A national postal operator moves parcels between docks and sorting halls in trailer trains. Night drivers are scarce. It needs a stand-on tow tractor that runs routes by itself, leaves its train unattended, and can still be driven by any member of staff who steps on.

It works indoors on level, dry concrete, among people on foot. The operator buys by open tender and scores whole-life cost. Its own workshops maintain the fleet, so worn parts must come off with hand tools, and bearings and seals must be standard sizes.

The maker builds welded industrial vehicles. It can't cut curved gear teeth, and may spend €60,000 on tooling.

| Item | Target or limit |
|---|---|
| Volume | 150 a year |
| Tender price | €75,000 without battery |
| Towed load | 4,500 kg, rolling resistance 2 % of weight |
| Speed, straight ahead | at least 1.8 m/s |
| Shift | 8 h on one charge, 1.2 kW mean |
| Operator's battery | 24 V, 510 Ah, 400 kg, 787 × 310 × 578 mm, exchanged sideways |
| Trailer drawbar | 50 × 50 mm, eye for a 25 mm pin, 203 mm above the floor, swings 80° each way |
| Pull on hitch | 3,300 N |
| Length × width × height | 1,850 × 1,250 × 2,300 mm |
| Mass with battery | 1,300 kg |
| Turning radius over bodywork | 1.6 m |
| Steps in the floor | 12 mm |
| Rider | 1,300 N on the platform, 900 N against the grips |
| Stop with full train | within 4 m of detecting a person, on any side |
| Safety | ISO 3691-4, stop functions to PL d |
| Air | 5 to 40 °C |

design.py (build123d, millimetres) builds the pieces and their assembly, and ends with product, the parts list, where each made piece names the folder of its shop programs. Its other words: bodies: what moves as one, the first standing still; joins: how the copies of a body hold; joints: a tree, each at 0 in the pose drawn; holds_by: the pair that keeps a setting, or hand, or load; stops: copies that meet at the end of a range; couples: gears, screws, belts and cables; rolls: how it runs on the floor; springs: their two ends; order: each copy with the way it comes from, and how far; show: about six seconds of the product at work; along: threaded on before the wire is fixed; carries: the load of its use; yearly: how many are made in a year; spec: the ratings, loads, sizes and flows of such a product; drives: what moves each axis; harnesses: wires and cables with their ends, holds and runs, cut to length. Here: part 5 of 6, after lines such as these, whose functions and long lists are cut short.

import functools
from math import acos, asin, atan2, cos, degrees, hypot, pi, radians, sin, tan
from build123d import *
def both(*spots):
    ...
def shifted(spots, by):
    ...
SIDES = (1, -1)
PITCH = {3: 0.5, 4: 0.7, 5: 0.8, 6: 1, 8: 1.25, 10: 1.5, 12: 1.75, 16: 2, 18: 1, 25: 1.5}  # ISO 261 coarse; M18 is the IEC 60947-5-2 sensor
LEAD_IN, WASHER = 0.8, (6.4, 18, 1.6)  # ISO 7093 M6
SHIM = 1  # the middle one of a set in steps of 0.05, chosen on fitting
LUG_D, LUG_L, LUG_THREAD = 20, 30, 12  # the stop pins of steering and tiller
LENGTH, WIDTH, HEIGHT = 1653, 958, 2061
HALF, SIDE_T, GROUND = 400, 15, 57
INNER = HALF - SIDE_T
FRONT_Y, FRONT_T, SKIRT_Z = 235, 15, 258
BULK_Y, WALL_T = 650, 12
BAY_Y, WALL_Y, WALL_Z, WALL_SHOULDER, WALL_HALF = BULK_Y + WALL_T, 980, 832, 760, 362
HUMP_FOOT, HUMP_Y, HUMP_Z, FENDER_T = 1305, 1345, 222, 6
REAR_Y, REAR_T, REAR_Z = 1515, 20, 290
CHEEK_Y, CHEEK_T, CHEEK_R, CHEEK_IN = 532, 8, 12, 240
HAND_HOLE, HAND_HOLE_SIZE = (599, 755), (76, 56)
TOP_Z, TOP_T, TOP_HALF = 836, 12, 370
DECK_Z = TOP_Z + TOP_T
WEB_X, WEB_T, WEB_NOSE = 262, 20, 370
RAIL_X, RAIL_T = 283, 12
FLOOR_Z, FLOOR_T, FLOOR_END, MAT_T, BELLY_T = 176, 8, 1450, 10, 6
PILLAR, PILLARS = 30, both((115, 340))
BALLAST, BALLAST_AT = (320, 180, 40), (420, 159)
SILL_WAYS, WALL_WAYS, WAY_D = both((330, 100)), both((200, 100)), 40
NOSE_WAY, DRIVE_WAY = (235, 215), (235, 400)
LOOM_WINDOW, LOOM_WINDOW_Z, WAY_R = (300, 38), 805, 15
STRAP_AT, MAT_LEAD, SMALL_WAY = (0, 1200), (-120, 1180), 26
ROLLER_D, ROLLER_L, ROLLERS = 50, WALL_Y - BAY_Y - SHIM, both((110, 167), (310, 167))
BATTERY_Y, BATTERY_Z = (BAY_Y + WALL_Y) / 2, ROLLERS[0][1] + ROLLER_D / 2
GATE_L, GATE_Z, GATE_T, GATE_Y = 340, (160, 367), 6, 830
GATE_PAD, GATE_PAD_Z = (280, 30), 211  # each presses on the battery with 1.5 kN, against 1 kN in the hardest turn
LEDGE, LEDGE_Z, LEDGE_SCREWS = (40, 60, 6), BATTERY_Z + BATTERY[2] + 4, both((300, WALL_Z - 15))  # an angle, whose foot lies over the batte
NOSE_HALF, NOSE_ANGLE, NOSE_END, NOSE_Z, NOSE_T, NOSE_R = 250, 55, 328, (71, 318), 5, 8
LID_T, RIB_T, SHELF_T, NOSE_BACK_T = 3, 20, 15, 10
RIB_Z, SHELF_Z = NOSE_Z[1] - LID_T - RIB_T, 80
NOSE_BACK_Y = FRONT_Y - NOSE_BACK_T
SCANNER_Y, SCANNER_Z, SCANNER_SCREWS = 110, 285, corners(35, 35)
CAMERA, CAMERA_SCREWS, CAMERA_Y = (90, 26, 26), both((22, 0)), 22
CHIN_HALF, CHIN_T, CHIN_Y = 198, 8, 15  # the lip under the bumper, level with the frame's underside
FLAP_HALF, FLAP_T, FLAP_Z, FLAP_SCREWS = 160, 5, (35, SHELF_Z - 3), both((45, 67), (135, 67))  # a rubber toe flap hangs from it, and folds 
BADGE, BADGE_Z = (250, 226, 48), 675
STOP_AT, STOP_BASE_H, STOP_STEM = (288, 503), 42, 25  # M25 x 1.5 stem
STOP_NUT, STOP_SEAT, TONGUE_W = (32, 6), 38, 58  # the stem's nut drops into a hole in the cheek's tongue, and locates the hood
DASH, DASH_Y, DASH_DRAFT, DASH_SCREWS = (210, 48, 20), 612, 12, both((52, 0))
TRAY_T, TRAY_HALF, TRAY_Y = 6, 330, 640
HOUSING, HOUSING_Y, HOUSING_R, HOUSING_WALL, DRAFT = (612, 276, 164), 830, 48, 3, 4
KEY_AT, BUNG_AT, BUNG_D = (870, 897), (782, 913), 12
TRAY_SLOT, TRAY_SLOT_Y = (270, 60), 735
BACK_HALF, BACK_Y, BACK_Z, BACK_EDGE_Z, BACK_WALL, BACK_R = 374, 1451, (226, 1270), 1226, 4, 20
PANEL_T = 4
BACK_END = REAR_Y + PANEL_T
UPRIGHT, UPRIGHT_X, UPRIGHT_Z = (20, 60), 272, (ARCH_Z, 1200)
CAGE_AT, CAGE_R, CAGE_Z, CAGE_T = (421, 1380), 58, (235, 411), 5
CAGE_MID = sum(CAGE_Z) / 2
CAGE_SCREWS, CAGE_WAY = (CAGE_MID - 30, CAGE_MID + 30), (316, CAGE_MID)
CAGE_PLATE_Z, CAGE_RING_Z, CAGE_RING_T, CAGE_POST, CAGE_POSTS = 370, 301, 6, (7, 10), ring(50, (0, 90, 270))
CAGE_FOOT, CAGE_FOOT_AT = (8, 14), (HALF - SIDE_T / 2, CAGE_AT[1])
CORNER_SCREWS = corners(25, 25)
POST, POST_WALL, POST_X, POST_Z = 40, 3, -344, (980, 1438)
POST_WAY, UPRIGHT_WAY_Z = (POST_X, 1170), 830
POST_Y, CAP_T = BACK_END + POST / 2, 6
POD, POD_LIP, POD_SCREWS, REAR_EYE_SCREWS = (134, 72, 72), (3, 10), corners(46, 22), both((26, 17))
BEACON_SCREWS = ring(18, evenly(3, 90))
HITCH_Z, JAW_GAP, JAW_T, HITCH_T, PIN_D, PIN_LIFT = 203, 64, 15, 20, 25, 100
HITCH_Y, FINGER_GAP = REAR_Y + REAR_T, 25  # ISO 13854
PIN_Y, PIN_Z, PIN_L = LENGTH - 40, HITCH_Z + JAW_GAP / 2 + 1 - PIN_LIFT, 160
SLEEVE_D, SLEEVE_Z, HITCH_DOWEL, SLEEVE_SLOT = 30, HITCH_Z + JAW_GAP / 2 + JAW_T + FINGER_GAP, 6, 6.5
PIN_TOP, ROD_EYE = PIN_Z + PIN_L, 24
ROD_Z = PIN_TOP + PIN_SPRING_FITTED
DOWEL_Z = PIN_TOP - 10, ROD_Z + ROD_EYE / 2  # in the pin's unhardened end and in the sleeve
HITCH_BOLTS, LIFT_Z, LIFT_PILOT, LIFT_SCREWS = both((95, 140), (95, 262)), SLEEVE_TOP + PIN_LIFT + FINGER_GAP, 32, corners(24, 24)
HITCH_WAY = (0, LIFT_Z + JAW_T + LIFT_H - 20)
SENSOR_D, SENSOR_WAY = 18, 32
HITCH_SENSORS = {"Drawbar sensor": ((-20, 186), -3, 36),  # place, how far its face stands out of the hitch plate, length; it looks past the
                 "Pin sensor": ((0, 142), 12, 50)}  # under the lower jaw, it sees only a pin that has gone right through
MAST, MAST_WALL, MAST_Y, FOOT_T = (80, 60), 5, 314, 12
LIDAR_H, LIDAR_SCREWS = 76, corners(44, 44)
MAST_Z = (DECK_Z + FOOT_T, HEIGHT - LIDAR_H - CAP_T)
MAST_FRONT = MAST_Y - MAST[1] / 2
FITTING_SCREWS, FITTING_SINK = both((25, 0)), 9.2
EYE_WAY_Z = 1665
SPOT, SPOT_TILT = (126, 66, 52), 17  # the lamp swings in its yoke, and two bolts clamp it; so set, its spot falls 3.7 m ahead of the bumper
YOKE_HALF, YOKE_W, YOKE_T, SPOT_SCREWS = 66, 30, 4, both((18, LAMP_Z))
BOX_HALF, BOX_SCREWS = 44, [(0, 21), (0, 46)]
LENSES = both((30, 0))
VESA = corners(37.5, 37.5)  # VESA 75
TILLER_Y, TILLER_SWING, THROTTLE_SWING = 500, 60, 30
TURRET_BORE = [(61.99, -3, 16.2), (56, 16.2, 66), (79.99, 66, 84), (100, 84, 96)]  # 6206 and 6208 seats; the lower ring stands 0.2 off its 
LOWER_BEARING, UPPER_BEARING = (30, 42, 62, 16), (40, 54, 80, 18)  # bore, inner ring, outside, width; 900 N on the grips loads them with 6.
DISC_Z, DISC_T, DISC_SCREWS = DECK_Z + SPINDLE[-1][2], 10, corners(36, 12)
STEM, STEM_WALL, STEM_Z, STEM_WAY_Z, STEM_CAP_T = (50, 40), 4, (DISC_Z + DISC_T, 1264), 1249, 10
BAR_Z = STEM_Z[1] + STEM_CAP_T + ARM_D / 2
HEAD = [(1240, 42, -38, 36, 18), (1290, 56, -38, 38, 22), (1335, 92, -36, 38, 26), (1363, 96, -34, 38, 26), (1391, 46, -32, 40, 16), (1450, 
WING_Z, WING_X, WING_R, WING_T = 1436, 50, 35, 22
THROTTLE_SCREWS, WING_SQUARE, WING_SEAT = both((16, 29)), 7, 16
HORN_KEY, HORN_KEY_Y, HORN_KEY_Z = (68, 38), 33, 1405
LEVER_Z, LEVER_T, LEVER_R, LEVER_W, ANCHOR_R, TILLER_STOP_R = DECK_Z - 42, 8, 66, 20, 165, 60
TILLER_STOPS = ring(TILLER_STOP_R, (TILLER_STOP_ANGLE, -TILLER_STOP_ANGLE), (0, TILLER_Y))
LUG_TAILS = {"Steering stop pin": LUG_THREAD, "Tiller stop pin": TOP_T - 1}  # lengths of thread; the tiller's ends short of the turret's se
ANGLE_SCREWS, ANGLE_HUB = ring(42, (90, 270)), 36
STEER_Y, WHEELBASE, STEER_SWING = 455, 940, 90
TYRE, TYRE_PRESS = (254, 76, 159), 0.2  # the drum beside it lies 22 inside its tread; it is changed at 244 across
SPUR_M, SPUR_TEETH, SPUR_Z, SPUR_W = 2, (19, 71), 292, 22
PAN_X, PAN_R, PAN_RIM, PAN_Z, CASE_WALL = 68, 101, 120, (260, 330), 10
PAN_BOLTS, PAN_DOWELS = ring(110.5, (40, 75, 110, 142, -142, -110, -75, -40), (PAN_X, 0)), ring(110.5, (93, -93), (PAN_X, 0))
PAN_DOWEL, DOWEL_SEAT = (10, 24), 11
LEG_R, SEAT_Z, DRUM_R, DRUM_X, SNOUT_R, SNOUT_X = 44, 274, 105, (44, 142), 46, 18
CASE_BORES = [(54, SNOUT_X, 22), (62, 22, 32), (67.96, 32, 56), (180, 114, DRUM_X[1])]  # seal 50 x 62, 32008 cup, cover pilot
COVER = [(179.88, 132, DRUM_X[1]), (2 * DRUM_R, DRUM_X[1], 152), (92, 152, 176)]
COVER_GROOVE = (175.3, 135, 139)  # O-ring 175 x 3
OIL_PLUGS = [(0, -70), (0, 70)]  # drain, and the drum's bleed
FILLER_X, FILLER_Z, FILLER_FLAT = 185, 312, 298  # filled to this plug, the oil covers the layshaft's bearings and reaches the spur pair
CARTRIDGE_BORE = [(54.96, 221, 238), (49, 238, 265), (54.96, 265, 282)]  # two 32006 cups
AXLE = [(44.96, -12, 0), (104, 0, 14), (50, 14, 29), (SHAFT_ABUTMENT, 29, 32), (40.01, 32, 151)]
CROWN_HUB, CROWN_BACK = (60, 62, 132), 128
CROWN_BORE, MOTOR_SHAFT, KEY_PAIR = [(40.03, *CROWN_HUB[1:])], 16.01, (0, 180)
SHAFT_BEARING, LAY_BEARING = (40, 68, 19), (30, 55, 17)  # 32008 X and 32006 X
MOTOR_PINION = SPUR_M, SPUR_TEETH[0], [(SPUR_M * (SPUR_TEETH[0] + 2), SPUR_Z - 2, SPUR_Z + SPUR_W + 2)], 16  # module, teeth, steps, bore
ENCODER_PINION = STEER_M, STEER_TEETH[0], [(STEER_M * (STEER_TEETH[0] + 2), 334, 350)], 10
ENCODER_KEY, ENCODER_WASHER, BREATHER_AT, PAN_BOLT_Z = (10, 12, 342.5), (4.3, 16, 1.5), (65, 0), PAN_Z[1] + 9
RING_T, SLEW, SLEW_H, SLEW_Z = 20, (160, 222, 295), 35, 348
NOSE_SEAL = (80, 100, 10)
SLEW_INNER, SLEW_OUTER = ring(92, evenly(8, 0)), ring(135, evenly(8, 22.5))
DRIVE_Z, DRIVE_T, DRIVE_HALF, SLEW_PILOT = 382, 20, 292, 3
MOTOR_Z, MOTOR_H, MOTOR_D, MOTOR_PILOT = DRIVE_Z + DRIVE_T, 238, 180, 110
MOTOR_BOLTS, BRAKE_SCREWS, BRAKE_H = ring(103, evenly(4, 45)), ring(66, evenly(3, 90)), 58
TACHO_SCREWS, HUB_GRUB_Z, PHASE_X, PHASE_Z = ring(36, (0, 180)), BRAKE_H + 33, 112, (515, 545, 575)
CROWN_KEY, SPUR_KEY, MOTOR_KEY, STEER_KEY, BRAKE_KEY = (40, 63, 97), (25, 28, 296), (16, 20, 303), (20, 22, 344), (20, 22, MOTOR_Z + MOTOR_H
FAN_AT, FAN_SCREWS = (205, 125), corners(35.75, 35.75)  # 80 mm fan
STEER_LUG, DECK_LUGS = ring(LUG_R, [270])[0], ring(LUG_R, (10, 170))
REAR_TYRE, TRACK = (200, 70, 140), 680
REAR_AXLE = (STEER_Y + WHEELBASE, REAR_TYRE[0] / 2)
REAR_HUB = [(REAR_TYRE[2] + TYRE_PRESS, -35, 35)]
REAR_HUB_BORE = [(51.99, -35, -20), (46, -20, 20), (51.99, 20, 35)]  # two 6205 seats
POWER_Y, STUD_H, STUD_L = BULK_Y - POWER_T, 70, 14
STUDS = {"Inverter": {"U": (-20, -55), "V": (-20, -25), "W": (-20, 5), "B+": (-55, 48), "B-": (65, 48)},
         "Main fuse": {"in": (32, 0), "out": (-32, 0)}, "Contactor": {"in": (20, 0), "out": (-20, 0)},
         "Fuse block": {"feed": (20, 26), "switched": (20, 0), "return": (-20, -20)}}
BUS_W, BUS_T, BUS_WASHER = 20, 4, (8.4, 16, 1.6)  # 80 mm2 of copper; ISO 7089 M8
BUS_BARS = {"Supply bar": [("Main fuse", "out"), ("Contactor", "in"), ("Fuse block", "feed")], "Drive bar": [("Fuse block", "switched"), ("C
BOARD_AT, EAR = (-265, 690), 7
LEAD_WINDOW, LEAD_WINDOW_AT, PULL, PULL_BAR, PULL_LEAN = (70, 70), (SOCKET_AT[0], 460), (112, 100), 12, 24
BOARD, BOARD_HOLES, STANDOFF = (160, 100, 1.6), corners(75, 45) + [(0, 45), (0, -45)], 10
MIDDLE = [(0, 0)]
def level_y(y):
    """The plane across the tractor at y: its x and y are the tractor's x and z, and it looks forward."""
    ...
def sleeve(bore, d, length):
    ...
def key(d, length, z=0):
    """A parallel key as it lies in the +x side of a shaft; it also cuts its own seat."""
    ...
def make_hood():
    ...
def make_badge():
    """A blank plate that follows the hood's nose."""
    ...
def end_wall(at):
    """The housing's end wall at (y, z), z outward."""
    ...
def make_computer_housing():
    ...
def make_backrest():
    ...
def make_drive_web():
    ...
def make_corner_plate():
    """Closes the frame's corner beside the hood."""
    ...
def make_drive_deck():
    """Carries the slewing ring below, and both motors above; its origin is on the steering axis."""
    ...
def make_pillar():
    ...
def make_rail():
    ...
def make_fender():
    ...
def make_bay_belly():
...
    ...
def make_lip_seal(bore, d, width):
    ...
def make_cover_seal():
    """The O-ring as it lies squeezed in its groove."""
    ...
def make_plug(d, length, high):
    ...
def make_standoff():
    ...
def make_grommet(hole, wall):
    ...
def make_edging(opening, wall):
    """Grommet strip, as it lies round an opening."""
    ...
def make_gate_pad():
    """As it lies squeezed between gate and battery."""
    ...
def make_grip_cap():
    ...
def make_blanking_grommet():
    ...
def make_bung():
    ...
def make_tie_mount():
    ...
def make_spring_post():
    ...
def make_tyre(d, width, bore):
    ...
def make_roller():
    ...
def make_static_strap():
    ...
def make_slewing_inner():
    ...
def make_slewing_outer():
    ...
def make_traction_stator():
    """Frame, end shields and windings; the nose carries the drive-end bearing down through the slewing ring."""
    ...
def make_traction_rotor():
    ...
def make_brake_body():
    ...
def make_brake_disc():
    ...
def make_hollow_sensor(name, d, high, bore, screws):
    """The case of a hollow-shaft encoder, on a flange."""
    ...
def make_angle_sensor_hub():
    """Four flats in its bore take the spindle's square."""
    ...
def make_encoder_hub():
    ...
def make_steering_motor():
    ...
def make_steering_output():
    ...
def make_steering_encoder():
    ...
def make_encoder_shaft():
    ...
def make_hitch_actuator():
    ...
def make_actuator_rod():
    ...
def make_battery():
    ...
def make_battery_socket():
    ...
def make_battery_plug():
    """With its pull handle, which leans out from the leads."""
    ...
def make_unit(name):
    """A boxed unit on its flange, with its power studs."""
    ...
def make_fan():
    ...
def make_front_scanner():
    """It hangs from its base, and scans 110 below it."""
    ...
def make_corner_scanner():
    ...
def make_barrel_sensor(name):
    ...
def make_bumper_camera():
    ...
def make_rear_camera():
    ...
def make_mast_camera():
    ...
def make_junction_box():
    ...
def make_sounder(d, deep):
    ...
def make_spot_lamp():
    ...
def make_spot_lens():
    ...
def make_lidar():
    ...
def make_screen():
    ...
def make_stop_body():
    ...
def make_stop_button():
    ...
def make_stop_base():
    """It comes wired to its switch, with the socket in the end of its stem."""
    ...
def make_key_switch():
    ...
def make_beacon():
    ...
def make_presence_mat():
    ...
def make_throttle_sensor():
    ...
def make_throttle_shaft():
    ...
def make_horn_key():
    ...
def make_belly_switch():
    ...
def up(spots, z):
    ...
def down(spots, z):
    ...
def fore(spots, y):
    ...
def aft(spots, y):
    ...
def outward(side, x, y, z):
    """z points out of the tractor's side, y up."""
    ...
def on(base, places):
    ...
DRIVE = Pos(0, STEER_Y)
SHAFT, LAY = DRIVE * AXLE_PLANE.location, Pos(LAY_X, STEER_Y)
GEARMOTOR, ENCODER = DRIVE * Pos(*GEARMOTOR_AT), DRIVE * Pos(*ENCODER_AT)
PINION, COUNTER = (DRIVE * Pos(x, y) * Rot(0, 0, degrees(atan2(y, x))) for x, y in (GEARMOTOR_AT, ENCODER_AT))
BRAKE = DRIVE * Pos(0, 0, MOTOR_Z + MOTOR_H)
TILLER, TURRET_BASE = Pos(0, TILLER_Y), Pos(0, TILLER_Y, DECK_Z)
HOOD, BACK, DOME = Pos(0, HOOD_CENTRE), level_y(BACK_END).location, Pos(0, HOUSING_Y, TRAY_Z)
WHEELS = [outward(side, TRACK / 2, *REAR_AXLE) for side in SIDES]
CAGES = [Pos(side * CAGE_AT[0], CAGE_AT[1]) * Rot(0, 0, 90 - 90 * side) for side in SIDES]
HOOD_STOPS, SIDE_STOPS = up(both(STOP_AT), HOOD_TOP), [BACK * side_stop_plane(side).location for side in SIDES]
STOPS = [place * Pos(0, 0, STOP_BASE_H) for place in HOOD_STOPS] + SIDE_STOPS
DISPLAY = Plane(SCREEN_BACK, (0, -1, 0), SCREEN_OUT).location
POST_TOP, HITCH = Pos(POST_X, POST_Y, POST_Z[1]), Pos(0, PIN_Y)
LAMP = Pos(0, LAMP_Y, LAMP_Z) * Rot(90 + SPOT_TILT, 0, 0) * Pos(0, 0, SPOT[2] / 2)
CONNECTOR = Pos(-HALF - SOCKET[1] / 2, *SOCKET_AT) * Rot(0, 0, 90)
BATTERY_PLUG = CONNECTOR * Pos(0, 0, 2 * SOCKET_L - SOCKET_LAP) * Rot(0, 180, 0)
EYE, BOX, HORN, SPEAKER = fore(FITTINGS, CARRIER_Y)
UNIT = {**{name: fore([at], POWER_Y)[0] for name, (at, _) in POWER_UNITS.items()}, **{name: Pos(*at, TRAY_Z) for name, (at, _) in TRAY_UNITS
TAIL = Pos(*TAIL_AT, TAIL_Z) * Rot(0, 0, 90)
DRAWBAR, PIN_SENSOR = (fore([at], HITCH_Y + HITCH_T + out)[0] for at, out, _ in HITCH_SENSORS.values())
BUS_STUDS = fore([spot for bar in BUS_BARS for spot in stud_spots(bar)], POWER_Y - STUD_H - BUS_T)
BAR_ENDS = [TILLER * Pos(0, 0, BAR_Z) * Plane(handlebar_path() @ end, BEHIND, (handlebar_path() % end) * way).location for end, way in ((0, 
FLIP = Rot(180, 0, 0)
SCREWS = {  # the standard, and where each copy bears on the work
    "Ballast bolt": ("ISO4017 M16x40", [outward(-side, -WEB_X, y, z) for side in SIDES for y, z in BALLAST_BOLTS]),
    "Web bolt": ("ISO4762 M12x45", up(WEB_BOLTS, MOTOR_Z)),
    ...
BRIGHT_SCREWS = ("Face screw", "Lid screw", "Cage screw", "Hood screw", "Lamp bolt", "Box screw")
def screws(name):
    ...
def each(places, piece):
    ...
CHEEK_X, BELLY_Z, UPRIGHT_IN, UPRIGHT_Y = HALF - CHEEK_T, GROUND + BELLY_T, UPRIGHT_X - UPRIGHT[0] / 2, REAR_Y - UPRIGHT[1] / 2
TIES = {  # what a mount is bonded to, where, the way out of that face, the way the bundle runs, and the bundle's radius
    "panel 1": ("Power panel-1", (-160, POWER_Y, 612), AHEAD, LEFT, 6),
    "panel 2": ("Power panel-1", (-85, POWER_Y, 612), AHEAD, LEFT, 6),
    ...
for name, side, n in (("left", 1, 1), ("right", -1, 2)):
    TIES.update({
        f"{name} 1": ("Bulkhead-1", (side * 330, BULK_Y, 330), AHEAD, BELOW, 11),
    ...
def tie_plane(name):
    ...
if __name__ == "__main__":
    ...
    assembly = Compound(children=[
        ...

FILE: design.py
        *each([Pos(WEB_X, 0), Pos(-WEB_X - WEB_T, 0)], make_drive_web()),  # Drive web
        *each([Pos(x, FRONT_Y + FRONT_T, SKIRT_Z) for x in (WEB_X + WEB_T, -INNER)], make_corner_plate()),  # Corner plate
        DRIVE * Pos(0, 0, DRIVE_Z) * make_drive_deck(),  # Drive deck-1
        *each(up(PILLARS, MOTOR_Z), make_pillar()),  # Pillar
        *each([Pos(RAIL_X, 0), Pos(-RAIL_X - RAIL_T, 0)], make_rail()),  # Rail
        *each([Pos(RAIL_X, 0), Pos(-INNER, 0)], make_fender()),  # Fender
        Pos(0, BATTERY_Y, GROUND) * make_bay_belly(),  # Bay belly-1
        Pos(0, 0, GROUND) * make_rear_belly(),  # Rear belly-1
        *each([Pos(side * (WEB_X + WEB_T), *BALLAST_AT) * Rot(0, 0, 90 - 90 * side) for side in SIDES], make_ballast()),  # Ballast
        *each(fore(ROLLERS, BAY_Y + ROLLER_L / 2), make_roller()),  # Battery roller
        *each(fore(ROLLERS, WALL_Y), sleeve(8.1, 14, SHIM)),  # Roller shim
        Pos(*STRAP_AT, GROUND) * make_static_strap(),  # Static strap-1
        *each(fore(SILL_WAYS, BAY_Y) + aft(WALL_WAYS, WALL_Y), make_grommet(WAY_D, WALL_T)),  # Large grommet
        aft([HITCH_WAY], REAR_Y)[0] * make_grommet(SMALL_WAY, PANEL_T),  # Small grommet-1
        aft([POST_WAY], REAR_Y)[0] * make_grommet(SMALL_WAY, PANEL_T + POST_WALL),  # Post grommet-1
        aft([(0, EYE_WAY_Z)], MAST_FRONT)[0] * make_grommet(SMALL_WAY, MAST_WALL),  # Mast grommet-1
        Pos(*DRIVE_WAY, DRIVE_Z) * make_grommet(WAY_D, DRIVE_T),  # Deck grommet-1
        aft([NOSE_WAY], NOSE_BACK_Y)[0] * make_grommet(WAY_D, NOSE_BACK_T + FRONT_T),  # Nose grommet-1
        *each(aft(both(CAGE_WAY), BACK_Y - CAGE_T), make_grommet(SMALL_WAY, CAGE_T + BACK_WALL)),  # Cage grommet
        Pos(0, TRAY_SLOT_Y, DECK_Z) * make_edging(TRAY_SLOT, TRAY_T),  # Tray edging-1
        fore([(0, LOOM_WINDOW_Z)], BAY_Y)[0] * make_edging(LOOM_WINDOW, WALL_T),  # Window edging-1
        outward(-1, CHEEK_X, *LEAD_WINDOW_AT) * make_edging(LEAD_WINDOW, CHEEK_T),  # Lead edging-1
        *each([outward(side, HALF, *HAND_HOLE) for side in SIDES], make_blanking_grommet()),  # Blanking grommet
        *each(WHEELS, make_rear_hub()),  # Rear hub
        *each(WHEELS, make_tyre(*REAR_TYRE)),  # Rear tyre
        *each([wheel * Pos(0, 0, seat[1]) for wheel in WHEELS for seat in REAR_HUB_BORE[::2]], sleeve(34.2, 52, 15)),  # Wheel bearing outer
        *each([wheel * Pos(0, 0, seat[1]) for wheel in WHEELS for seat in REAR_HUB_BORE[::2]], sleeve(25, 33.6, 15)),  # Wheel bearing inner
        *each([wheel * Pos(0, 0, REAR_HUB_BORE[1][1]) for wheel in WHEELS], make_bearing_spacer()),  # Bearing spacer
        *each([wheel * turn * Pos(0, 0, REAR_HUB[0][2]) for wheel in WHEELS for turn in (Rot(), FLIP)], make_wheel_spacer()),  # Wheel spacer
        *each([outward(side, RAIL_X, *REAR_AXLE) for side in SIDES], make_rear_axle()),  # Rear axle
        DRIVE * make_gear_case(),  # Gear case-1
        SHAFT * make_case_cover(),  # Case cover-1
        SHAFT * Pos(0, 0, COVER_GROOVE[1]) * make_cover_seal(),  # Cover seal-1
        *each(on(SHAFT, up(OIL_PLUGS, COVER[1][2])) + [outward(1, FILLER_X, STEER_Y, FILLER_Z)], make_plug(12, 12, 6)),  # Oil plug
        SHAFT * Pos(0, 0, CASE_BORES[1][1]) * make_lip_seal(AXLE[2][0], CASE_BORES[1][0], 7),  # Shaft seal-1
        *each([SHAFT * Pos(0, 0, CASE_BORES[2][1]), SHAFT * Pos(0, 0, COVER[1][2]) * FLIP], make_taper_cup(*SHAFT_BEARING)),  # Shaft bearing cup
        *each([SHAFT * Pos(0, 0, CASE_BORES[2][1]), SHAFT * Pos(0, 0, COVER[1][2]) * FLIP], make_taper_cone(*SHAFT_BEARING)),  # Shaft bearing cone
        SHAFT * make_wheel_shaft(),  # Wheel shaft-1
        SHAFT * make_shaft_spacer(),  # Shaft spacer-1
        *each([SHAFT * Pos(0, 0, x) for x in (CROWN_HUB[1] - SHIM, CROWN_HUB[2])], sleeve(40.1, 50, SHIM)),  # Shaft shim
        *each([SHAFT * Rot(0, 0, angle) for angle in KEY_PAIR], key(*CROWN_KEY)),  # Crown key
        SHAFT * make_crown_wheel(),  # Crown wheel-1
        SHAFT * Pos(0, 0, COVER[1][2]) * make_shaft_washer(),  # Shaft washer-1
        SHAFT * make_drive_hub(),  # Drive hub-1
        SHAFT * make_tyre(*TYRE),  # Drive tyre-1
        LAY * Pos(0, 0, SEAT_Z) * make_cartridge_shim(),  # Cartridge shim-1
        LAY * make_bearing_cartridge(),  # Bearing cartridge-1
        *each([LAY * Pos(0, 0, CARTRIDGE_BORE[1][1]) * FLIP, LAY * Pos(0, 0, CARTRIDGE_BORE[1][2])], make_taper_cup(*LAY_BEARING)),  # Layshaft bearing cup
        *each([LAY * Pos(0, 0, CARTRIDGE_BORE[1][1]) * FLIP, LAY * Pos(0, 0, CARTRIDGE_BORE[1][2])], make_taper_cone(*LAY_BEARING)),  # Layshaft bearing cone
        LAY * make_layshaft(),  # Layshaft-1
        LAY * make_layshaft_spacer(),  # Layshaft spacer-1
        *each([LAY * Rot(0, 0, angle) for angle in KEY_PAIR], key(*SPUR_KEY)),  # Spur key
        LAY * make_spur_wheel(),  # Spur wheel-1
        *each([LAY * Pos(0, 0, SPUR_Z + SPUR_W), TILLER * Pos(0, 0, LEVER_Z) * FLIP], make_lock_nut()),  # Lock nut
        DRIVE * Pos(*PAN_DOWELS[0], PAN_Z[1] - DOWEL_SEAT) * make_dowel(*PAN_DOWEL),  # Pan dowel-1
        DRIVE * Pos(*PAN_DOWELS[1], PAN_Z[1] - DOWEL_SEAT) * make_diamond_pin(),  # Diamond pin-1
        DRIVE * make_ring_gear(),  # Ring gear-1
        DRIVE * Pos(0, 0, SLEW_Z) * FLIP * make_lip_seal(*NOSE_SEAL),  # Nose seal-1
        DRIVE * Pos(*BREATHER_AT, SLEW_Z) * make_plug(10, 8, 16),  # Breather-1
        *each(on(DRIVE, down([STEER_LUG], PAN_Z[1] + RING_T) + up(DECK_LUGS, DRIVE_Z)), make_stop_pin("Steering stop pin")),  # Steering stop pin
        DRIVE * Pos(0, 0, SLEW_Z) * make_slewing_inner(),  # Slewing ring inner-1
        DRIVE * Pos(0, 0, SLEW_Z) * make_slewing_outer(),  # Slewing ring outer-1
        DRIVE * make_traction_stator(),  # Traction stator-1
        DRIVE * make_traction_rotor(),  # Traction rotor-1
        DRIVE * key(*MOTOR_KEY),  # Motor key-1
        DRIVE * make_motor_pinion(),  # Motor pinion-1
        DRIVE * Pos(0, 0, MOTOR_PINION[2][0][1] - 2) * sleeve(6.6, 22, 2),  # Motor pinion washer-1
        DRIVE * key(*BRAKE_KEY),  # Brake key-1
        BRAKE * make_brake_body(),  # Brake body-1
        BRAKE * make_brake_disc(),  # Brake disc-1
        BRAKE * Pos(0, 0, BRAKE_H) * make_hollow_sensor("Motor encoder", 58, 28, 22, TACHO_SCREWS),  # Motor encoder-1
        BRAKE * make_encoder_hub(),  # Motor encoder hub-1
        GEARMOTOR * Pos(0, 0, MOTOR_Z) * make_steering_motor(),  # Steering motor-1
        PINION * make_steering_output(),  # Steering output-1
        PINION * key(*STEER_KEY),  # Steering key-1
        PINION * make_steering_pinion(),  # Steering pinion-1
        PINION * Pos(0, 0, PAN_Z[1] - 3) * sleeve(9, 28, 3),  # Steering pinion washer-1
        ENCODER * Pos(0, 0, MOTOR_Z) * make_steering_encoder(),  # Steering encoder-1
        COUNTER * make_encoder_shaft(),  # Encoder shaft-1
        COUNTER * key(*ENCODER_KEY),  # Encoder key-1
        COUNTER * make_encoder_pinion(),  # Encoder pinion-1
        COUNTER * Pos(0, 0, ENCODER_PINION[2][0][1]) * FLIP * sleeve(*ENCODER_WASHER),  # Encoder pinion washer-1
        DRIVE * Pos(*FAN_AT, MOTOR_Z) * make_fan(),  # Fan-1
        Pos(0, BULK_Y) * make_power_panel(),  # Power panel-1
        UNIT["Inverter"] * make_unit("Inverter"),  # Inverter-1
        UNIT["Main fuse"] * make_unit("Main fuse"),  # Main fuse-1
        UNIT["Contactor"] * make_unit("Contactor"),  # Contactor-1
        UNIT["Fuse block"] * make_unit("Fuse block"),  # Fuse block-1
        UNIT["Steering controller"] * make_unit("Steering controller"),  # Steering controller-1
        level_y(POWER_Y - STUD_H).location * make_supply_bar(),  # Supply bar-1
        level_y(POWER_Y - STUD_H).location * make_drive_bar(),  # Drive bar-1
        *each(BUS_STUDS, sleeve(*BUS_WASHER)),  # Bus washer
        *each([place * Pos(0, 0, BUS_WASHER[2]) for place in BUS_STUDS], make_nut(8, 13, 6.8)),  # Bus nut
        UNIT["Computer"] * make_unit("Computer"),  # Computer-1
        UNIT["Network switch"] * make_unit("Network switch"),  # Network switch-1
        UNIT["Safety controller"] * make_unit("Safety controller"),  # Safety controller-1
        UNIT["Converter"] * make_unit("Converter"),  # Converter-1
        UNIT["Sensor fuses"] * make_unit("Sensor fuses"),  # Sensor fuses-1
        *each(fore(shifted(BOARD_HOLES, BOARD_AT), POWER_Y), make_standoff()),  # Standoff
        fore([BOARD_AT], POWER_Y - STANDOFF)[0] * make_interface_board(),  # Interface board-1
        CONNECTOR * make_battery_socket(),  # Battery socket-1
        Pos(0, 0, TOP_Z) * make_top_deck(),  # Top deck-1
        Pos(0, DASH_Y, DECK_Z) * make_dash_cover(),  # Dash cover-1
        TURRET_BASE * make_tiller_turret(),  # Tiller turret-1
        TURRET_BASE * make_outer_ring(*LOWER_BEARING),  # Tiller bearing outer-1
        TURRET_BASE * make_inner_ring(*LOWER_BEARING),  # Tiller bearing inner-1
        TURRET_BASE * Pos(0, 0, TURRET_BORE[2][1]) * make_outer_ring(*UPPER_BEARING),  # Neck bearing outer-1
        TURRET_BASE * Pos(0, 0, TURRET_BORE[2][1]) * make_inner_ring(*UPPER_BEARING),  # Neck bearing inner-1
        TURRET_BASE * make_tiller_spindle(),  # Tiller spindle-1
        TILLER * Pos(0, 0, TOP_Z) * FLIP * make_hollow_sensor("Angle sensor", 60, 18, ANGLE_HUB, ANGLE_SCREWS),  # Angle sensor-1
        TURRET_BASE * make_angle_sensor_hub(),  # Angle sensor hub-1
        TILLER * Pos(0, 0, LEVER_Z) * make_centring_lever(),  # Centring lever-1
        outward(1, LEVER_R, TILLER_Y, LEVER_Z + LEVER_T / 2) * make_centring_spring(),  # Centring spring-1
        Pos(ANCHOR_R, TILLER_Y, TOP_Z) * make_spring_post(),  # Spring post-1
        *each(up(TILLER_STOPS, TOP_Z), make_stop_pin("Tiller stop pin")),  # Tiller stop pin
        TILLER * Pos(0, 0, DISC_Z) * make_tiller_disc(),  # Tiller disc-1
        TILLER * Pos(0, 0, STEM_Z[0]) * make_tiller_stem(),  # Tiller stem-1
        TILLER * Pos(0, 0, STEM_Z[1]) * make_stem_cap(),  # Stem cap-1

        TILLER * Pos(0, 0, BAR_Z) * make_handlebar(),  # Handlebar-1
        *each(BAR_ENDS, make_grip_cap()),  # Grip cap
        *each([TILLER, TILLER * Rot(0, 0, 180)], make_tiller_shroud()),  # Tiller shroud
        TILLER * make_head_front(),  # Head front-1
        TILLER * make_head_back(),  # Head back-1
        TILLER * Pos(0, 0, WING_Z) * make_throttle_sensor(),  # Throttle sensor-1
        TILLER * Pos(0, 0, WING_Z) * make_throttle_shaft(),  # Throttle shaft-1
        *each([outward(side, WING_X, TILLER_Y, WING_Z) for side in SIDES], make_throttle_wing()),  # Throttle wing
        fore([(0, HORN_KEY_Z)], TILLER_Y - HORN_KEY_Y)[0] * make_horn_key(),  # Horn key-1
        TILLER * Pos(0, 0, HEAD[-1][0]) * make_belly_switch(),  # Belly switch-1
        Pos(0, 0, DECK_Z) * make_mast_foot(),  # Mast foot-1
        Pos(0, MAST_Y, MAST_Z[0]) * make_mast(),  # Mast-1
        *each(up(both((MAST[0] / 2 - 12, MAST_Y + MAST[1] / 2)), MAST_Z[0]), make_mast_gusset()),  # Mast gusset
        Pos(0, MAST_Y, MAST_Z[1]) * make_mast_cap(),  # Mast cap-1
        Pos(0, MAST_Y, HEIGHT - LIDAR_H) * make_lidar(),  # Lidar-1
        Pos(0, MAST_FRONT) * make_sensor_carrier(),  # Sensor carrier-1
        EYE * make_mast_camera(),  # Mast camera-1
        BOX * make_junction_box(),  # Junction box-1
        HORN * make_sounder(92, 52),  # Horn-1
        SPEAKER * make_sounder(80, 30),  # Speaker-1
        Pos() * make_lamp_bracket(),  # Lamp bracket-1
        LAMP * make_spot_lamp(),  # Spot lamp-1
        *each(on(LAMP, up(LENSES, 0)), make_spot_lens()),  # Spot lens
        Pos() * make_screen_arm(),  # Screen arm-1
        DISPLAY * make_screen_plate(),  # Screen plate-1
        DISPLAY * make_screen(),  # Screen-1
        Pos(0, WALL_Y, LEDGE_Z) * Rot(0, 0, 180) * make_battery_stop(),  # Battery stop-1
        Pos() * make_computer_tray(),  # Computer tray-1
        DOME * make_computer_housing(),  # Computer housing-1
        DOME * end_wall(KEY_AT).location * make_key_switch(),  # Key switch-1
        DOME * end_wall(BUNG_AT).location * make_bung(),  # Housing bung-1
        *each([place * Pos(0, 0, -BACK_WALL) * FLIP for place in SIDE_STOPS] + [DOME * end_wall(KEY_AT).offset(-HOUSING_WALL).location * FLIP], make_nut(22, 27, 5)),  # Panel nut
        Pos(0, 0, FLOOR_Z) * make_floor_plate(),  # Floor plate-1
        Pos(0, 0, FLOOR_Z + FLOOR_T) * make_presence_mat(),  # Presence mat-1
        Pos(0, HITCH_Y + HITCH_T) * make_hitch_plate(),  # Hitch plate-1
        *each(on(HITCH, [Pos(0, 0, HITCH_Z - JAW_GAP / 2 - JAW_T), Pos(0, 0, HITCH_Z + JAW_GAP / 2)]), make_hitch_jaw()),  # Hitch jaw
        HITCH * Pos(0, 0, LIFT_Z) * make_hitch_shelf(),  # Hitch shelf-1
        HITCH * Pos(0, 0, PIN_Z) * make_hitch_pin(),  # Hitch pin-1
        HITCH * Pos(0, 0, LIFT_Z + JAW_T) * make_hitch_actuator(),  # Hitch actuator-1
        HITCH * Pos(0, 0, ROD_Z) * make_actuator_rod(),  # Actuator rod-1
        HITCH * make_pin_sleeve(),  # Pin sleeve-1
        HITCH * Pos(0, 0, PIN_TOP) * make_pin_spring(),  # Pin spring-1
        *each([outward(1, -SLEEVE_D / 2, PIN_Y, z) for z in DOWEL_Z], make_hitch_dowel()),  # Hitch dowel
        DRAWBAR * make_barrel_sensor("Drawbar sensor"),  # Drawbar sensor-1
        PIN_SENSOR * make_barrel_sensor("Pin sensor"),  # Pin sensor-1
        *each(fore([at for at, _, _ in HITCH_SENSORS.values()], HITCH_Y), make_nut(SENSOR_D, 24, 4)),  # Sensor nut
        Pos() * make_tail_bracket(),  # Tail bracket-1
        *each(up(both((UPRIGHT_X, REAR_Y - UPRIGHT[1] / 2)), 0), make_upright()),  # Upright
        Pos(0, BACK_END) * make_back_panel(),  # Back panel-1
        BACK * make_backrest(),  # Backrest-1
        Pos(POST_X, POST_Y, POST_Z[0]) * make_rear_post(),  # Rear post-1
        POST_TOP * make_post_cap(),  # Post cap-1
        POST_TOP * Pos(0, 0, CAP_T) * make_rear_camera(),  # Rear camera-1
        POST_TOP * Pos(0, 0, CAP_T) * make_camera_pod(),  # Camera pod-1
        POST_TOP * Pos(0, 0, CAP_T + POD[2]) * make_beacon(),  # Beacon-1
        *each([Pos(side * CAGE_AT[0], CAGE_AT[1], CAGE_MID) * Rot(0, 90 - 90 * side, 0) for side in SIDES], make_scanner_cage()),  # Scanner cage
        *each([cage * Pos(0, 0, CAGE_PLATE_Z) for cage in CAGES], make_scanner_plate()),  # Scanner plate
        *each([cage * Pos(0, 0, CAGE_PLATE_Z) for cage in CAGES] + [TAIL], make_corner_scanner()),  # Corner scanner
        *each([cage * Pos(0, 0, CAGE_RING_Z) for cage in CAGES], make_guard_ring()),  # Guard ring
        *each([cage * place for cage in CAGES for place in up(CAGE_POSTS, CAGE_RING_Z + CAGE_RING_T)], make_long_cage_post()),  # Long cage post
        *each([cage * place for cage in CAGES for place in up(CAGE_POSTS, CAGE_PLATE_Z + CAGE_T)], make_short_cage_post()),  # Short cage post
        *each(up(both(CAGE_FOOT_AT), HUMP_Z), make_cage_foot()),  # Cage foot
        Pos(0, FRONT_Y) * make_bumper_back(),  # Bumper back-1
        Pos(0, 0, SHELF_Z) * make_bumper_shelf(),  # Bumper shelf-1
        Pos(0, 0, RIB_Z) * make_bumper_rib(),  # Bumper rib-1
        Pos(0, CHIN_Y) * make_bumper_chin(),  # Bumper chin-1
        Pos(0, CHIN_Y + FLAP_T) * make_toe_flap(),  # Toe flap-1
        Pos() * make_scanner_hanger(),  # Scanner hanger-1
        Pos(0, SCANNER_Y, SCANNER_Z) * make_front_scanner(),  # Front scanner-1
        Pos(0, CAMERA_Y, SCANNER_Z) * make_bumper_camera(),  # Bumper camera-1
        Pos() * make_bumper_face(),  # Bumper face-1
        Pos(0, 0, NOSE_Z[1] - LID_T) * make_bumper_lid(),  # Bumper lid-1
        HOOD * make_hood(),  # Hood-1
        HOOD * Pos(0, 0, BADGE_Z) * make_badge(),  # Badge-1
        *each(HOOD_STOPS, make_stop_base()),  # Stop base
        *each(down(both(STOP_AT), TOP_Z), make_nut(STOP_STEM, *STOP_NUT)),  # Stop nut
        *each(STOPS, make_stop_body()),  # Stop switch
        *each(STOPS, make_stop_button()),  # Stop button
        Pos(0, BATTERY_Y, BATTERY_Z) * make_battery(),  # Battery-1
        BATTERY_PLUG * make_battery_plug(),  # Battery plug-1
        *each([Pos(HALF, GATE_Y), Pos(-HALF - GATE_T, GATE_Y)], make_battery_gate()),  # Battery gate
        *each([outward(side, HALF, BATTERY_Y, GATE_PAD_Z) for side in SIDES], make_gate_pad()),  # Gate pad
        *each([tie_plane(name).location for name in TIES], make_tie_mount()),  # Tie mount
        *each([place * FLIP for place in SCREWS["Backrest screw"][1]], sleeve(*WASHER)),  # Backrest washer
        *each([place * FLIP for place in SCREWS["Hood screw"][1]], sleeve(*WASHER)),  # Hood washer
        *each([place * FLIP for place in SCREWS["Flap screw"][1]], sleeve(*WASHER)),  # Flap washer
        *screws("Ballast bolt"),  # Ballast bolt
        *screws("Web bolt"),  # Web bolt
        *screws("Pillar bolt"),  # Pillar bolt
        *screws("Roller screw"),  # Roller screw
        *screws("Keeper screw"),  # Keeper screw
        *screws("Strap screw"),  # Strap screw
        *screws("Cartridge screw"),  # Cartridge screw
        *screws("Shaft bolt"),  # Shaft bolt
        *screws("Cover screw"),  # Cover screw
        *screws("Wheel bolt"),  # Wheel bolt
        *screws("Pan bolt"),  # Pan bolt
        *screws("Inner race bolt"),  # Inner race bolt
        *screws("Outer race bolt"),  # Outer race bolt
        *screws("Motor pinion screw"),  # Motor pinion screw
        *screws("Motor bolt"),  # Motor bolt
        *screws("Brake screw"),  # Brake screw
        *screws("Tacho screw"),  # Tacho screw
        *screws("Hub grub screw"),  # Hub grub screw
        *screws("Steering pinion screw"),  # Steering pinion screw
        *screws("Gearmotor bolt"),  # Gearmotor bolt
        *screws("Encoder pinion screw"),  # Encoder pinion screw
        *screws("Encoder screw"),  # Encoder screw
        *screws("Fan screw"),  # Fan screw
        *screws("Power unit screw"),  # Power unit screw
        *screws("Board screw"),  # Board screw
        *screws("Power panel screw"),  # Power panel screw
        *screws("Socket screw"),  # Socket screw
        *screws("Turret screw"),  # Turret screw
        *screws("Angle sensor screw"),  # Angle sensor screw
        *screws("Deck screw"),  # Deck screw
        *screws("Pillar screw"),  # Pillar screw
        *screws("Dash screw"),  # Dash screw
        *screws("Tiller bolt"),  # Tiller bolt
        *screws("Shroud screw"),  # Shroud screw
        *screws("Throttle screw"),  # Throttle screw
        *screws("Wing screw"),  # Wing screw
        *screws("Head screw"),  # Head screw
        *screws("Mast bolt"),  # Mast bolt
        *screws("Fitting screw"),  # Fitting screw
        *screws("Carrier screw"),  # Carrier screw
        *screws("Lamp bracket screw"),  # Lamp bracket screw
        *screws("Lamp bolt"),  # Lamp bolt
        *screws("Box screw"),  # Box screw
        *screws("Lidar screw"),  # Lidar screw
        *screws("Screen screw"),  # Screen screw
        *screws("Battery stop screw"),  # Battery stop screw
        *screws("Tray screw"),  # Tray screw
        *screws("Tray bolt"),  # Tray bolt
        *screws("Tray unit screw"),  # Tray unit screw
        *screws("Housing screw"),  # Housing screw
        *screws("Floor screw"),  # Floor screw
        *screws("Hitch bolt"),  # Hitch bolt
        *screws("Actuator screw"),  # Actuator screw
        *screws("Upright bolt"),  # Upright bolt
        *screws("Back panel screw"),  # Back panel screw
        *screws("Backrest screw"),  # Backrest screw
        *screws("Cage screw"),  # Cage screw
        *screws("Cage foot screw"),  # Cage foot screw
        *screws("Cage tie screw"),  # Cage tie screw
        *screws("Corner scanner screw"),  # Corner scanner screw
        *screws("Tail screw"),  # Tail screw
        *screws("Rear camera screw"),  # Rear camera screw
        *screws("Beacon screw"),  # Beacon screw
        *screws("Pod screw"),  # Pod screw
        *screws("Flap screw"),  # Flap screw
        *screws("Bumper bolt"),  # Bumper bolt
        *screws("Front scanner screw"),  # Front scanner screw
        *screws("Bumper camera screw"),  # Bumper camera screw
        *screws("Hanger screw"),  # Hanger screw
        *screws("Face screw"),  # Face screw
        *screws("Lid screw"),  # Lid screw
        *screws("Hood screw"),  # Hood screw
        *screws("Gate screw"),  # Gate screw
    ])


# ---------------------------------------------------------------- the product
def copies(name, *numbers):
    """Copies of a piece by number; of a screw without numbers, all of them."""
    return [f"{name}-{n}" for n in numbers or range(1, len(SCREWS[name][1]) + 1)]


def ones(*names):
    return [f"{name}-1" for name in names]


def made(material, finish, *names):
    return {name: {"folder": name.lower().replace(" ", "_"), "material": material, "finish": finish} for name in names}


def bought(what, finish, grams, threads=(), material="steel"):
    return {"bought": what, "finish": finish, "grams": grams, "material": material, **({"threads": list(threads)} if threads else {})}


def threads(spots, d, start, end, pitch=None, male=False, plane=Plane.XY):
    ends = lambda u, v, z: list(plane.from_local_coords((u, v, z)))
    return [{"male": male, "d": d, "pitch": pitch or PITCH[d], "from": ends(u, v, start), "to": ends(u, v, end)} for u, v in spots]


def stud_threads(unit):
    # those that take a bus bar; the studs for cable lugs come with their own nuts, which aren't drawn
    return threads([STUDS[unit][name] for bar in BUS_BARS.values() for owner, name in bar if owner == unit], 8, STUD_H, STUD_H + STUD_L, male=True)


def barrel_thread(sensor):
    return threads(MIDDLE, SENSOR_D, 0, HITCH_SENSORS[sensor][2], male=True)


def join(how, first, *others):
    return [[first, other, how] for other in others]


def put(what, way=None, travel=80):
    return {"put": [what] if isinstance(what, str) else what, **({"from": list(way), "travel": travel} if way else {})}


def drive_in(name, *numbers):
    """Steps that drive screws along their own axes."""
    standard, places = SCREWS[name]
    ways = {}
    for copy in copies(name, *numbers):
        way = places[int(copy.rpartition("-")[2]) - 1].z_axis.direction
        ways.setdefault(tuple(round(v, 5) + 0.0 for v in way), []).append(copy)
    return [put(group, way, float(standard.rpartition("x")[2]) + 3) for way, group in ways.items()]


def group(name, *steps):
    return {"group": name, "steps": list(steps)}


def rings(name, n, parts=("outer", "inner")):
    return [f"{name} {part}-{n}" for part in parts]


TAPER = ("cup", "cone")
BLACK, BLACK_PLASTIC, YELLOW, RED = "#1c1f1e paint", "#1f2322 plastic", "#f5b612 plastic", "#b5261e plastic"
TRACTION = "AC induction traction motor 24 V 3 kW 2500 rpm, 29 Nm peak, class H, with a KTY84 thermistor in its winding"
STEERING = "brushless steering servo motor 24 V 400 W, geared 40:1, with a spring-applied holding brake 24 V 10 W, 2 Nm"
HOLDING = "two-step spring-applied disc brake 24 V 40 W, 45 Nm, a coil for each step"
SLEWING = "sealed four-point slewing bearing 160 x 295 x 35"
TACHO = "hollow-shaft incremental safety encoder 24 V, 1024 lines, two channels"
ABSOLUTE = "multi-turn absolute safety encoder 24 V, 58 mm, CANopen Safety, keyed shaft"
ANGLE = "hollow-shaft dual Hall angle sensor 5 V, channels fed separately, for a shaft with flats"
THROTTLE = "self-centring dual throttle sensor 5 V, channels fed separately, with through shaft, spring and end stops"
ACTUATOR = "self-locking linear actuator 24 V 40 W, 500 N, 100 mm, with rod eye, end switches, end-position output and manual override"
STOP = "emergency stop switch 24 V, two NC contacts, 80 mm"
BLUE_SPOT = "twin blue LED spot lamp 24 V 10 W"

PIECES = {
    **made("mild steel S235", BLACK, "Side plate", "Front plate", "Bulkhead", "Battery wall", "Rear plate", "Left cheek", "Right cheek", "Hood tab", "Drive web", "Corner plate",
           "Drive deck", "Pillar", "Rail", "Fender", "Bay belly", "Rear belly", "Ballast", "Floor plate", "Battery gate", "Battery stop", "Top deck", "Computer tray",
           "Bumper face", "Bumper shelf", "Bumper rib", "Bumper back", "Bumper lid", "Scanner hanger", "Upright", "Back panel", "Rear post", "Post cap",
           "Scanner cage", "Scanner plate", "Guard ring", "Long cage post", "Short cage post", "Cage foot", "Mast", "Mast foot", "Mast gusset", "Mast cap",
           "Sensor carrier", "Lamp bracket", "Screen arm", "Screen plate", "Tiller disc", "Tiller stem", "Stem cap", "Handlebar"),
    **made("structural steel S355", BLACK, "Hitch plate", "Hitch jaw", "Hitch shelf"),
    **made("structural steel S355", "zinc steel", "Centring lever"),
    **made("alloy steel 42CrMo4", "steel", "Shaft washer"),
    **made("mild steel S235", "steel", "Cartridge shim"),
    **made("ductile iron", "dark grey paint", "Gear case", "Case cover", "Drive hub", "Rear hub"),
    **made("case-hardening steel 16MnCr5", "steel", "Layshaft", "Crown wheel", "Motor pinion", "Spur wheel", "Steering pinion"),
    **made("alloy steel 42CrMo4", "steel", "Wheel shaft", "Ring gear"),
    **made("alloy steel 42CrMo4", "zinc steel", "Hitch pin"),
    **made("steel C45", "steel", "Bearing cartridge", "Rear axle", "Tiller spindle"),
    **made("free-cutting steel 11SMnPb30", "steel", "Shaft spacer", "Wheel spacer", "Bearing spacer"),
    **made("aluminium 6061-T6", "aluminium", "Power panel"),
    **made("aluminium 6061-T6", BLACK, "Tiller turret"),
    **made("steel C45", "steel", "Encoder pinion"),
    **made("spring steel", "steel", "Centring spring"),
    **made("ABS", "#22b534 plastic", "Hood"),
    **made("ABS", BLACK_PLASTIC, "Computer housing", "Backrest"),
    **made("PA12", "#75693f paint", "Badge"),
    **made("PA12", BLACK_PLASTIC, "Tiller shroud", "Camera pod"),
    **made("PA12", "#3e4147 plastic", "Head front", "Head back"),
    **made("PA12", YELLOW, "Throttle wing"),
    **made("FR4", "green plastic", "Interface board"),
    **made("mild steel S235", BLACK, "Nose tab", "Loom duct", "Duct end", "Tail bracket"),
    **made("steel C45", "steel", "Layshaft spacer"),
    **made("copper", "tin", "Supply bar", "Drive bar"),
    **made("PA12", BLACK_PLASTIC, "Dash cover"),
    **made("mild steel S235", "zinc steel", "Pin sleeve"),
    **made("spring steel", "steel", "Pin spring"),
    **made("mild steel S235", BLACK, "Bumper chin"),
    **made("rubber NBR", "black rubber", "Toe flap"),
    **{name: {"bought": standard, **({"finish": "zinc steel"} if name in BRIGHT_SCREWS else {})} for name, (standard, _) in SCREWS.items()},
    "Wheel bearing outer": {"bought": "BEARING 6205"}, "Wheel bearing inner": {"bought": "BEARING 6205"},
    "Tiller bearing outer": bought("sealed ball bearing 6206-2RS", "steel", 135), "Tiller bearing inner": bought("sealed ball bearing 6206-2RS", "steel", 65),
    "Neck bearing outer": bought("sealed ball bearing 6208-2RS", "steel", 250), "Neck bearing inner": bought("sealed ball bearing 6208-2RS", "steel", 120),
    "Bus nut": {"bought": "ISO4032 M8", "finish": "zinc steel"}, "Bus washer": {"bought": "ISO7089 M8", "finish": "zinc steel"},
    "Pan dowel": {"bought": "ISO2338 10x24"}, "Hitch dowel": bought("slotted spring pin ISO 8752 6 x 30", "steel", 4),
    "Diamond pin": bought("hardened diamond locating pin, shank 10 s6 x 11, head 10 e8 x 13", "steel", 11),
    **{name: bought(f"threaded stop pin 20 x 30, M12, thread {tail} long", "zinc steel", 83, threads(MIDDLE, LUG_THREAD, 0, tail, male=True)) for name, tail in LUG_TAILS.items()},
    **dict.fromkeys(("Backrest washer", "Flap washer"), bought("large washer ISO 7093 for M6", "blackened steel", 3)), "Hood washer": bought("large washer ISO 7093 for M6", "zinc steel", 3),
    "Shaft bearing cup": bought("taper roller bearing 32008 X", "steel", 90), "Shaft bearing cone": bought("taper roller bearing 32008 X", "steel", 180),
    "Layshaft bearing cup": bought("taper roller bearing 32006 X", "steel", 60), "Layshaft bearing cone": bought("taper roller bearing 32006 X", "steel", 110),
    "Shaft shim": bought("shim ring DIN 988 40 x 50 x 1", "steel", 6),  # the pair sets the bevel backlash and the taper bearings' preload
    "Roller shim": bought("shim ring DIN 988 8 x 14 x 1", "steel", 1),
    "Slewing ring inner": bought(SLEWING, "steel", 4800),
    "Slewing ring outer": bought(SLEWING, "steel", 6600, threads(SLEW_OUTER, 12, SLEW_H + 2, 4)),
    "Shaft seal": bought("radial lip seal 50 x 62 x 7", "black rubber", 12, material="rubber NBR"),
    "Nose seal": bought("radial lip seal 80 x 100 x 10", "black rubber", 40, material="rubber NBR"),
    "Cover seal": bought("O-ring 175 x 3", "black rubber", 5, material="rubber NBR"),
    "Oil plug": bought("magnetic oil plug M12 with sealing ring", "zinc steel", 20, threads(MIDDLE, 12, 0, -12, male=True)),
    "Breather": bought("gearbox breather M10", "brass", 18, threads(MIDDLE, 10, 0, -8, male=True), "brass"),
    "Lock nut": bought("self-locking shaft nut GUK, M20 x 1", "steel", 28, threads(MIDDLE, 20, 0, 9.6, 1)),
    "Crown key": bought("parallel key DIN 6885 A 12 x 8 x 63", "steel", 45), "Spur key": bought("parallel key DIN 6885 A 8 x 7 x 28", "steel", 11),
    "Motor key": bought("parallel key DIN 6885 A 5 x 5 x 20", "steel", 4), "Brake key": bought("parallel key DIN 6885 A 6 x 6 x 22", "steel", 6),
    "Steering key": bought("parallel key DIN 6885 A 6 x 6 x 22", "steel", 6), "Encoder key": bought("parallel key DIN 6885 A 3 x 3 x 12", "steel", 1),
    "Encoder pinion washer": bought("large washer 4.3 x 16 x 1.5", "zinc steel", 2),
    "Motor pinion washer": bought("large washer ISO 7094 for M6", "zinc steel", 5), "Steering pinion washer": bought("large washer ISO 7094 for M8", "zinc steel", 13),
    "Drive tyre": bought("press-on polyurethane tyre on a steel band, 254 x 76 x 159", "black rubber", 4600, material="polyurethane"),
    "Rear tyre": bought("press-on polyurethane tyre on a steel band, 200 x 70 x 140", "black rubber", 2600, material="polyurethane"),
    "Battery roller": bought("steel conveyor roller 50 x 317, spindle tapped M8", "zinc steel", 1500,  # its tube turns on the spindle; drawn as one piece
                             [t for side in SIDES for t in threads(MIDDLE, 8, side * ROLLER_L / 2, side * (ROLLER_L / 2 - 18))]),
    "Static strap": bought("antistatic drag strap", "black rubber", 20, material="rubber"),
    "Large grommet": bought("rubber grommet for a 40 hole, 12 wall", "black rubber", 10, material="rubber"),
    "Small grommet": bought("rubber grommet for a 26 hole, 4 wall", "black rubber", 4, material="rubber"),
    "Mast grommet": bought("rubber grommet for a 26 hole, 5 wall", "black rubber", 4, material="rubber"),
    "Post grommet": bought("rubber grommet for a 26 hole, 7 wall", "black rubber", 5, material="rubber"),
    "Cage grommet": bought("rubber grommet for a 26 hole, 9 wall", "black rubber", 5, material="rubber"),
    "Deck grommet": bought("rubber sleeve grommet for a 40 hole, 20 wall", "black rubber", 13, material="rubber"),
    "Nose grommet": bought("rubber sleeve grommet for a 40 hole, 25 wall", "black rubber", 15, material="rubber"),
    "Tray edging": bought("rubber grommet strip for 6 plate", "black rubber", 30, material="rubber"),
    "Window edging": bought("rubber grommet strip for 12 plate", "black rubber", 40, material="rubber"),
    "Lead edging": bought("rubber grommet strip for 8 plate", "black rubber", 14, material="rubber"),
    "Housing bung": bought("rubber blanking grommet for a 12 hole, 3 wall", "black rubber", 1, material="rubber"),
    "Duct seal": bought("self-adhesive EPDM foam strip 6 x 5", "black rubber", 4, material="rubber"),
    "Gate pad": bought("self-adhesive cellular rubber buffer pad 280 x 30 x 8", "black rubber", 40, material="rubber"),
    "Grip cap": bought("end ferrule for 28 tube", "chrome", 48),
    "Blanking grommet": bought("oval rubber blanking grommet 76 x 56", "black rubber", 16, material="rubber"),
    "Tie mount": bought("bonded cable tie mount 25 x 25", BLACK_PLASTIC, 2, material="PA6"),
    "Spring post": bought("spring anchor post M8", "zinc steel", 22, threads(MIDDLE, 8, 0, 10, male=True)),
    "Standoff": bought("hexagon spacer M3 x 10, male and female", "brass", 2, threads(MIDDLE, 3, 0, -6, male=True) + threads(MIDDLE, 3, STANDOFF, 3), "brass"),
    "Traction stator": bought(TRACTION, "dark grey paint", 19000, threads(BRAKE_SCREWS, 6, MOTOR_Z + MOTOR_H, MOTOR_Z + MOTOR_H - 16)),
    "Traction rotor": bought(TRACTION, "steel", 9000, threads(MIDDLE, 6, SPUR_Z - 1, SPUR_Z + 16)),
    "Brake body": bought(HOLDING, "zinc steel", 5200, threads(TACHO_SCREWS, 4, BRAKE_H, BRAKE_H - 10)), "Brake disc": bought(HOLDING, "steel", 500),
    "Motor encoder": bought(TACHO, "aluminium", 200, material="aluminium"), "Motor encoder hub": bought(TACHO, "steel", 70, threads([(0, HUB_GRUB_Z)], 4, 11, 6, plane=Plane.YZ)),
    "Steering motor": bought(STEERING, "dark grey paint", 6300), "Steering output": bought(STEERING, "steel", 250, threads(MIDDLE, 8, PAN_Z[1] + 1, PAN_Z[1] + 21)),
    "Steering encoder": bought(ABSOLUTE, "aluminium", 350, material="aluminium"), "Encoder shaft": bought(ABSOLUTE, "steel", 80, threads(MIDDLE, 4, ENCODER_PINION[2][0][1] + 1, ENCODER_PINION[2][0][1] + 13)),
    "Angle sensor": bought(ANGLE, BLACK_PLASTIC, 70, material="PBT"), "Angle sensor hub": bought(ANGLE, "steel", 140),
    "Throttle sensor": bought(THROTTLE, BLACK_PLASTIC, 80, material="PA6"),
    "Throttle shaft": bought(THROTTLE, "steel", 60, [t for side in SIDES for t in threads(MIDDLE, 3, side * (WING_X + WING_SEAT), side * (WING_X + WING_SEAT - 8), plane=Plane.YZ)]),
    "Hitch actuator": bought(ACTUATOR, "aluminium", 900, material="aluminium"), "Actuator rod": bought(ACTUATOR, "chrome", 240),
    "Fan": bought("fan 80 x 25 with finger guard, 24 V 3 W", BLACK_PLASTIC, 90, material="PBT"),
    "Inverter": bought("AC traction inverter 24 V 350 A peak, CANopen, with inputs for quick stop and winding temperature", BLACK_PLASTIC, 1800, stud_threads("Inverter"), "aluminium"),
    "Steering controller": bought("steering motor controller 24 V 70 A peak, CANopen", BLACK_PLASTIC, 700, material="aluminium"),
    "Main fuse": bought("bolt-down fuse 250 A in its holder", BLACK_PLASTIC, 200, stud_threads("Main fuse"), "PBT"),
    "Contactor": bought("main contactor 250 A with a mirror contact, coil 24 V 12 W", BLACK_PLASTIC, 650, stud_threads("Contactor"), "PBT"),
    "Fuse block": bought("three-way fuse block with negative bus, 25 A, 15 A and 10 A", BLACK_PLASTIC, 260, stud_threads("Fuse block"), "PBT"),
    "Battery socket": bought("battery connector SB350 with 70 mm2 leads", RED, 300, material="PC"), "Battery plug": bought("battery plug SB350 with pull handle", RED, 360, material="PC"),
    "Battery": bought("lead-acid traction battery 24 V 510 Ah in a steel tray, 787 x 310 x 578", "#343d39 paint", 400000),
    "Computer": bought("fanless navigation computer 24 V 60 W with radio", "aluminium", 2400, material="aluminium"),
    "Network switch": bought("8-port PoE Ethernet switch 24 V 90 W", "dark grey paint", 1100),
    "Safety controller": bought("safety controller PL d with CANopen Safety, ramp monitor, and analogue inputs with their own sensor supply, 24 V 8 W", YELLOW, 600, material="PC"),
    "Converter": bought("isolated DC converter 24 V to 24 V 200 W with inrush limiter", "aluminium", 400, material="aluminium"),
    "Sensor fuses": bought("five-way fuse module 24 V with five mini blade fuses 1 A", BLACK_PLASTIC, 60, material="PBT"),
    "Front scanner": bought("safety laser scanner 275 degrees, four input pairs for 16 fields, 24 V 7 W", BLACK_PLASTIC, 1150, threads(SCANNER_SCREWS, 5, 0, -10), "aluminium"),
    "Corner scanner": bought("compact safety laser scanner 270 degrees, four input pairs for 16 fields, 24 V 6 W", BLACK_PLASTIC, 700, threads(CORNER_SCREWS, 5, 0, -10), "aluminium"),
    "Drawbar sensor": bought("optical sensor M18 with background suppression, 50 mm range, 4 mm spot, 24 V 0.5 W", "chrome", 35, barrel_thread("Drawbar sensor"), "brass"),
    "Pin sensor": bought("optical sensor M18 x 50 with background suppression, 50 mm range, 4 mm spot, 24 V 0.5 W", "chrome", 45, barrel_thread("Pin sensor"), "brass"),
    "Sensor nut": bought("thin nut M18 x 1", "chrome", 8, threads(MIDDLE, SENSOR_D, 0, 4), "brass"),
    "Bumper camera": bought("stereo depth camera, PoE 4 W", BLACK_PLASTIC, 90, threads(CAMERA_SCREWS, 4, 0, -8), "aluminium"),
    "Rear camera": bought("wide-angle camera, PoE 3 W", BLACK_PLASTIC, 110, threads(REAR_EYE_SCREWS, 4, 0, 8), "aluminium"),
    "Mast camera": bought("time-of-flight 3D camera, PoE 15 W", "#2a78c4 paint", 1400, threads(FITTING_SCREWS, 4, 0, 9), "aluminium"),
    "Lidar": bought("16-line 3D lidar, PoE 8 W", "dark grey paint", 850, material="aluminium"),
    "Junction box": bought("passive M12 junction box, three ports, 24 V 4 A", BLACK_PLASTIC, 400,
                           threads(FITTING_SCREWS, 4, 0, 9) + threads(BOX_SCREWS, 5, BOX_HALF, BOX_HALF - 10, plane=Plane.YZ), "aluminium"),
    "Horn": bought("disc horn 24 V 36 W", BLACK, 260, threads(FITTING_SCREWS, 4, 0, 9)),
    "Speaker": bought("travel warning sounder 24 V 5 W", BLACK, 160, threads(FITTING_SCREWS, 4, 0, 9), "aluminium"),
    "Spot lamp": bought(BLUE_SPOT, BLACK, 450, [t for side in SIDES for t in threads([(0, -SPOT[2] / 2)], 8, side * YOKE_HALF, side * (YOKE_HALF - 15), plane=Plane.YZ)], "aluminium"),
    "Spot lens": bought(BLUE_SPOT, "#1e8cff plastic", 25, material="PC"),
    "Screen": bought("12 inch rugged touchscreen, PoE 20 W, VESA 75", BLACK_PLASTIC, 1900, threads(VESA, 4, 0, 9), "aluminium"),
    "Stop switch": bought(STOP, YELLOW, 180, threads(MIDDLE, 22, 0, -14, 1.5, True), "PC"), "Stop button": bought(STOP, RED, 15, material="PC"),
    "Stop base": bought(STOP, BLACK_PLASTIC, 70, threads(MIDDLE, 22, STOP_BASE_H, STOP_BASE_H - 18, 1.5) + threads(MIDDLE, STOP_STEM, 0, -14, male=True), "PC"),
    "Stop nut": bought("gland lock nut M25 x 1.5", BLACK_PLASTIC, 4, threads(MIDDLE, STOP_STEM, 0, STOP_NUT[1]), "PA6"),
    "Panel nut": bought("panel nut M22 x 1.5", BLACK_PLASTIC, 3, threads(MIDDLE, 22, 0, 5, 1.5), "PA6"),
    "Key switch": bought("key switch off, manual, automatic, a contact for each mode, 24 V 4 A", "chrome", 90, threads(MIDDLE, 22, 0, -36, 1.5, True)),
    "Beacon": bought("LED status beacon 24 V 3 W", "#4a4640 plastic", 90, threads(BEACON_SCREWS, 4, 0, 11), "PC"),
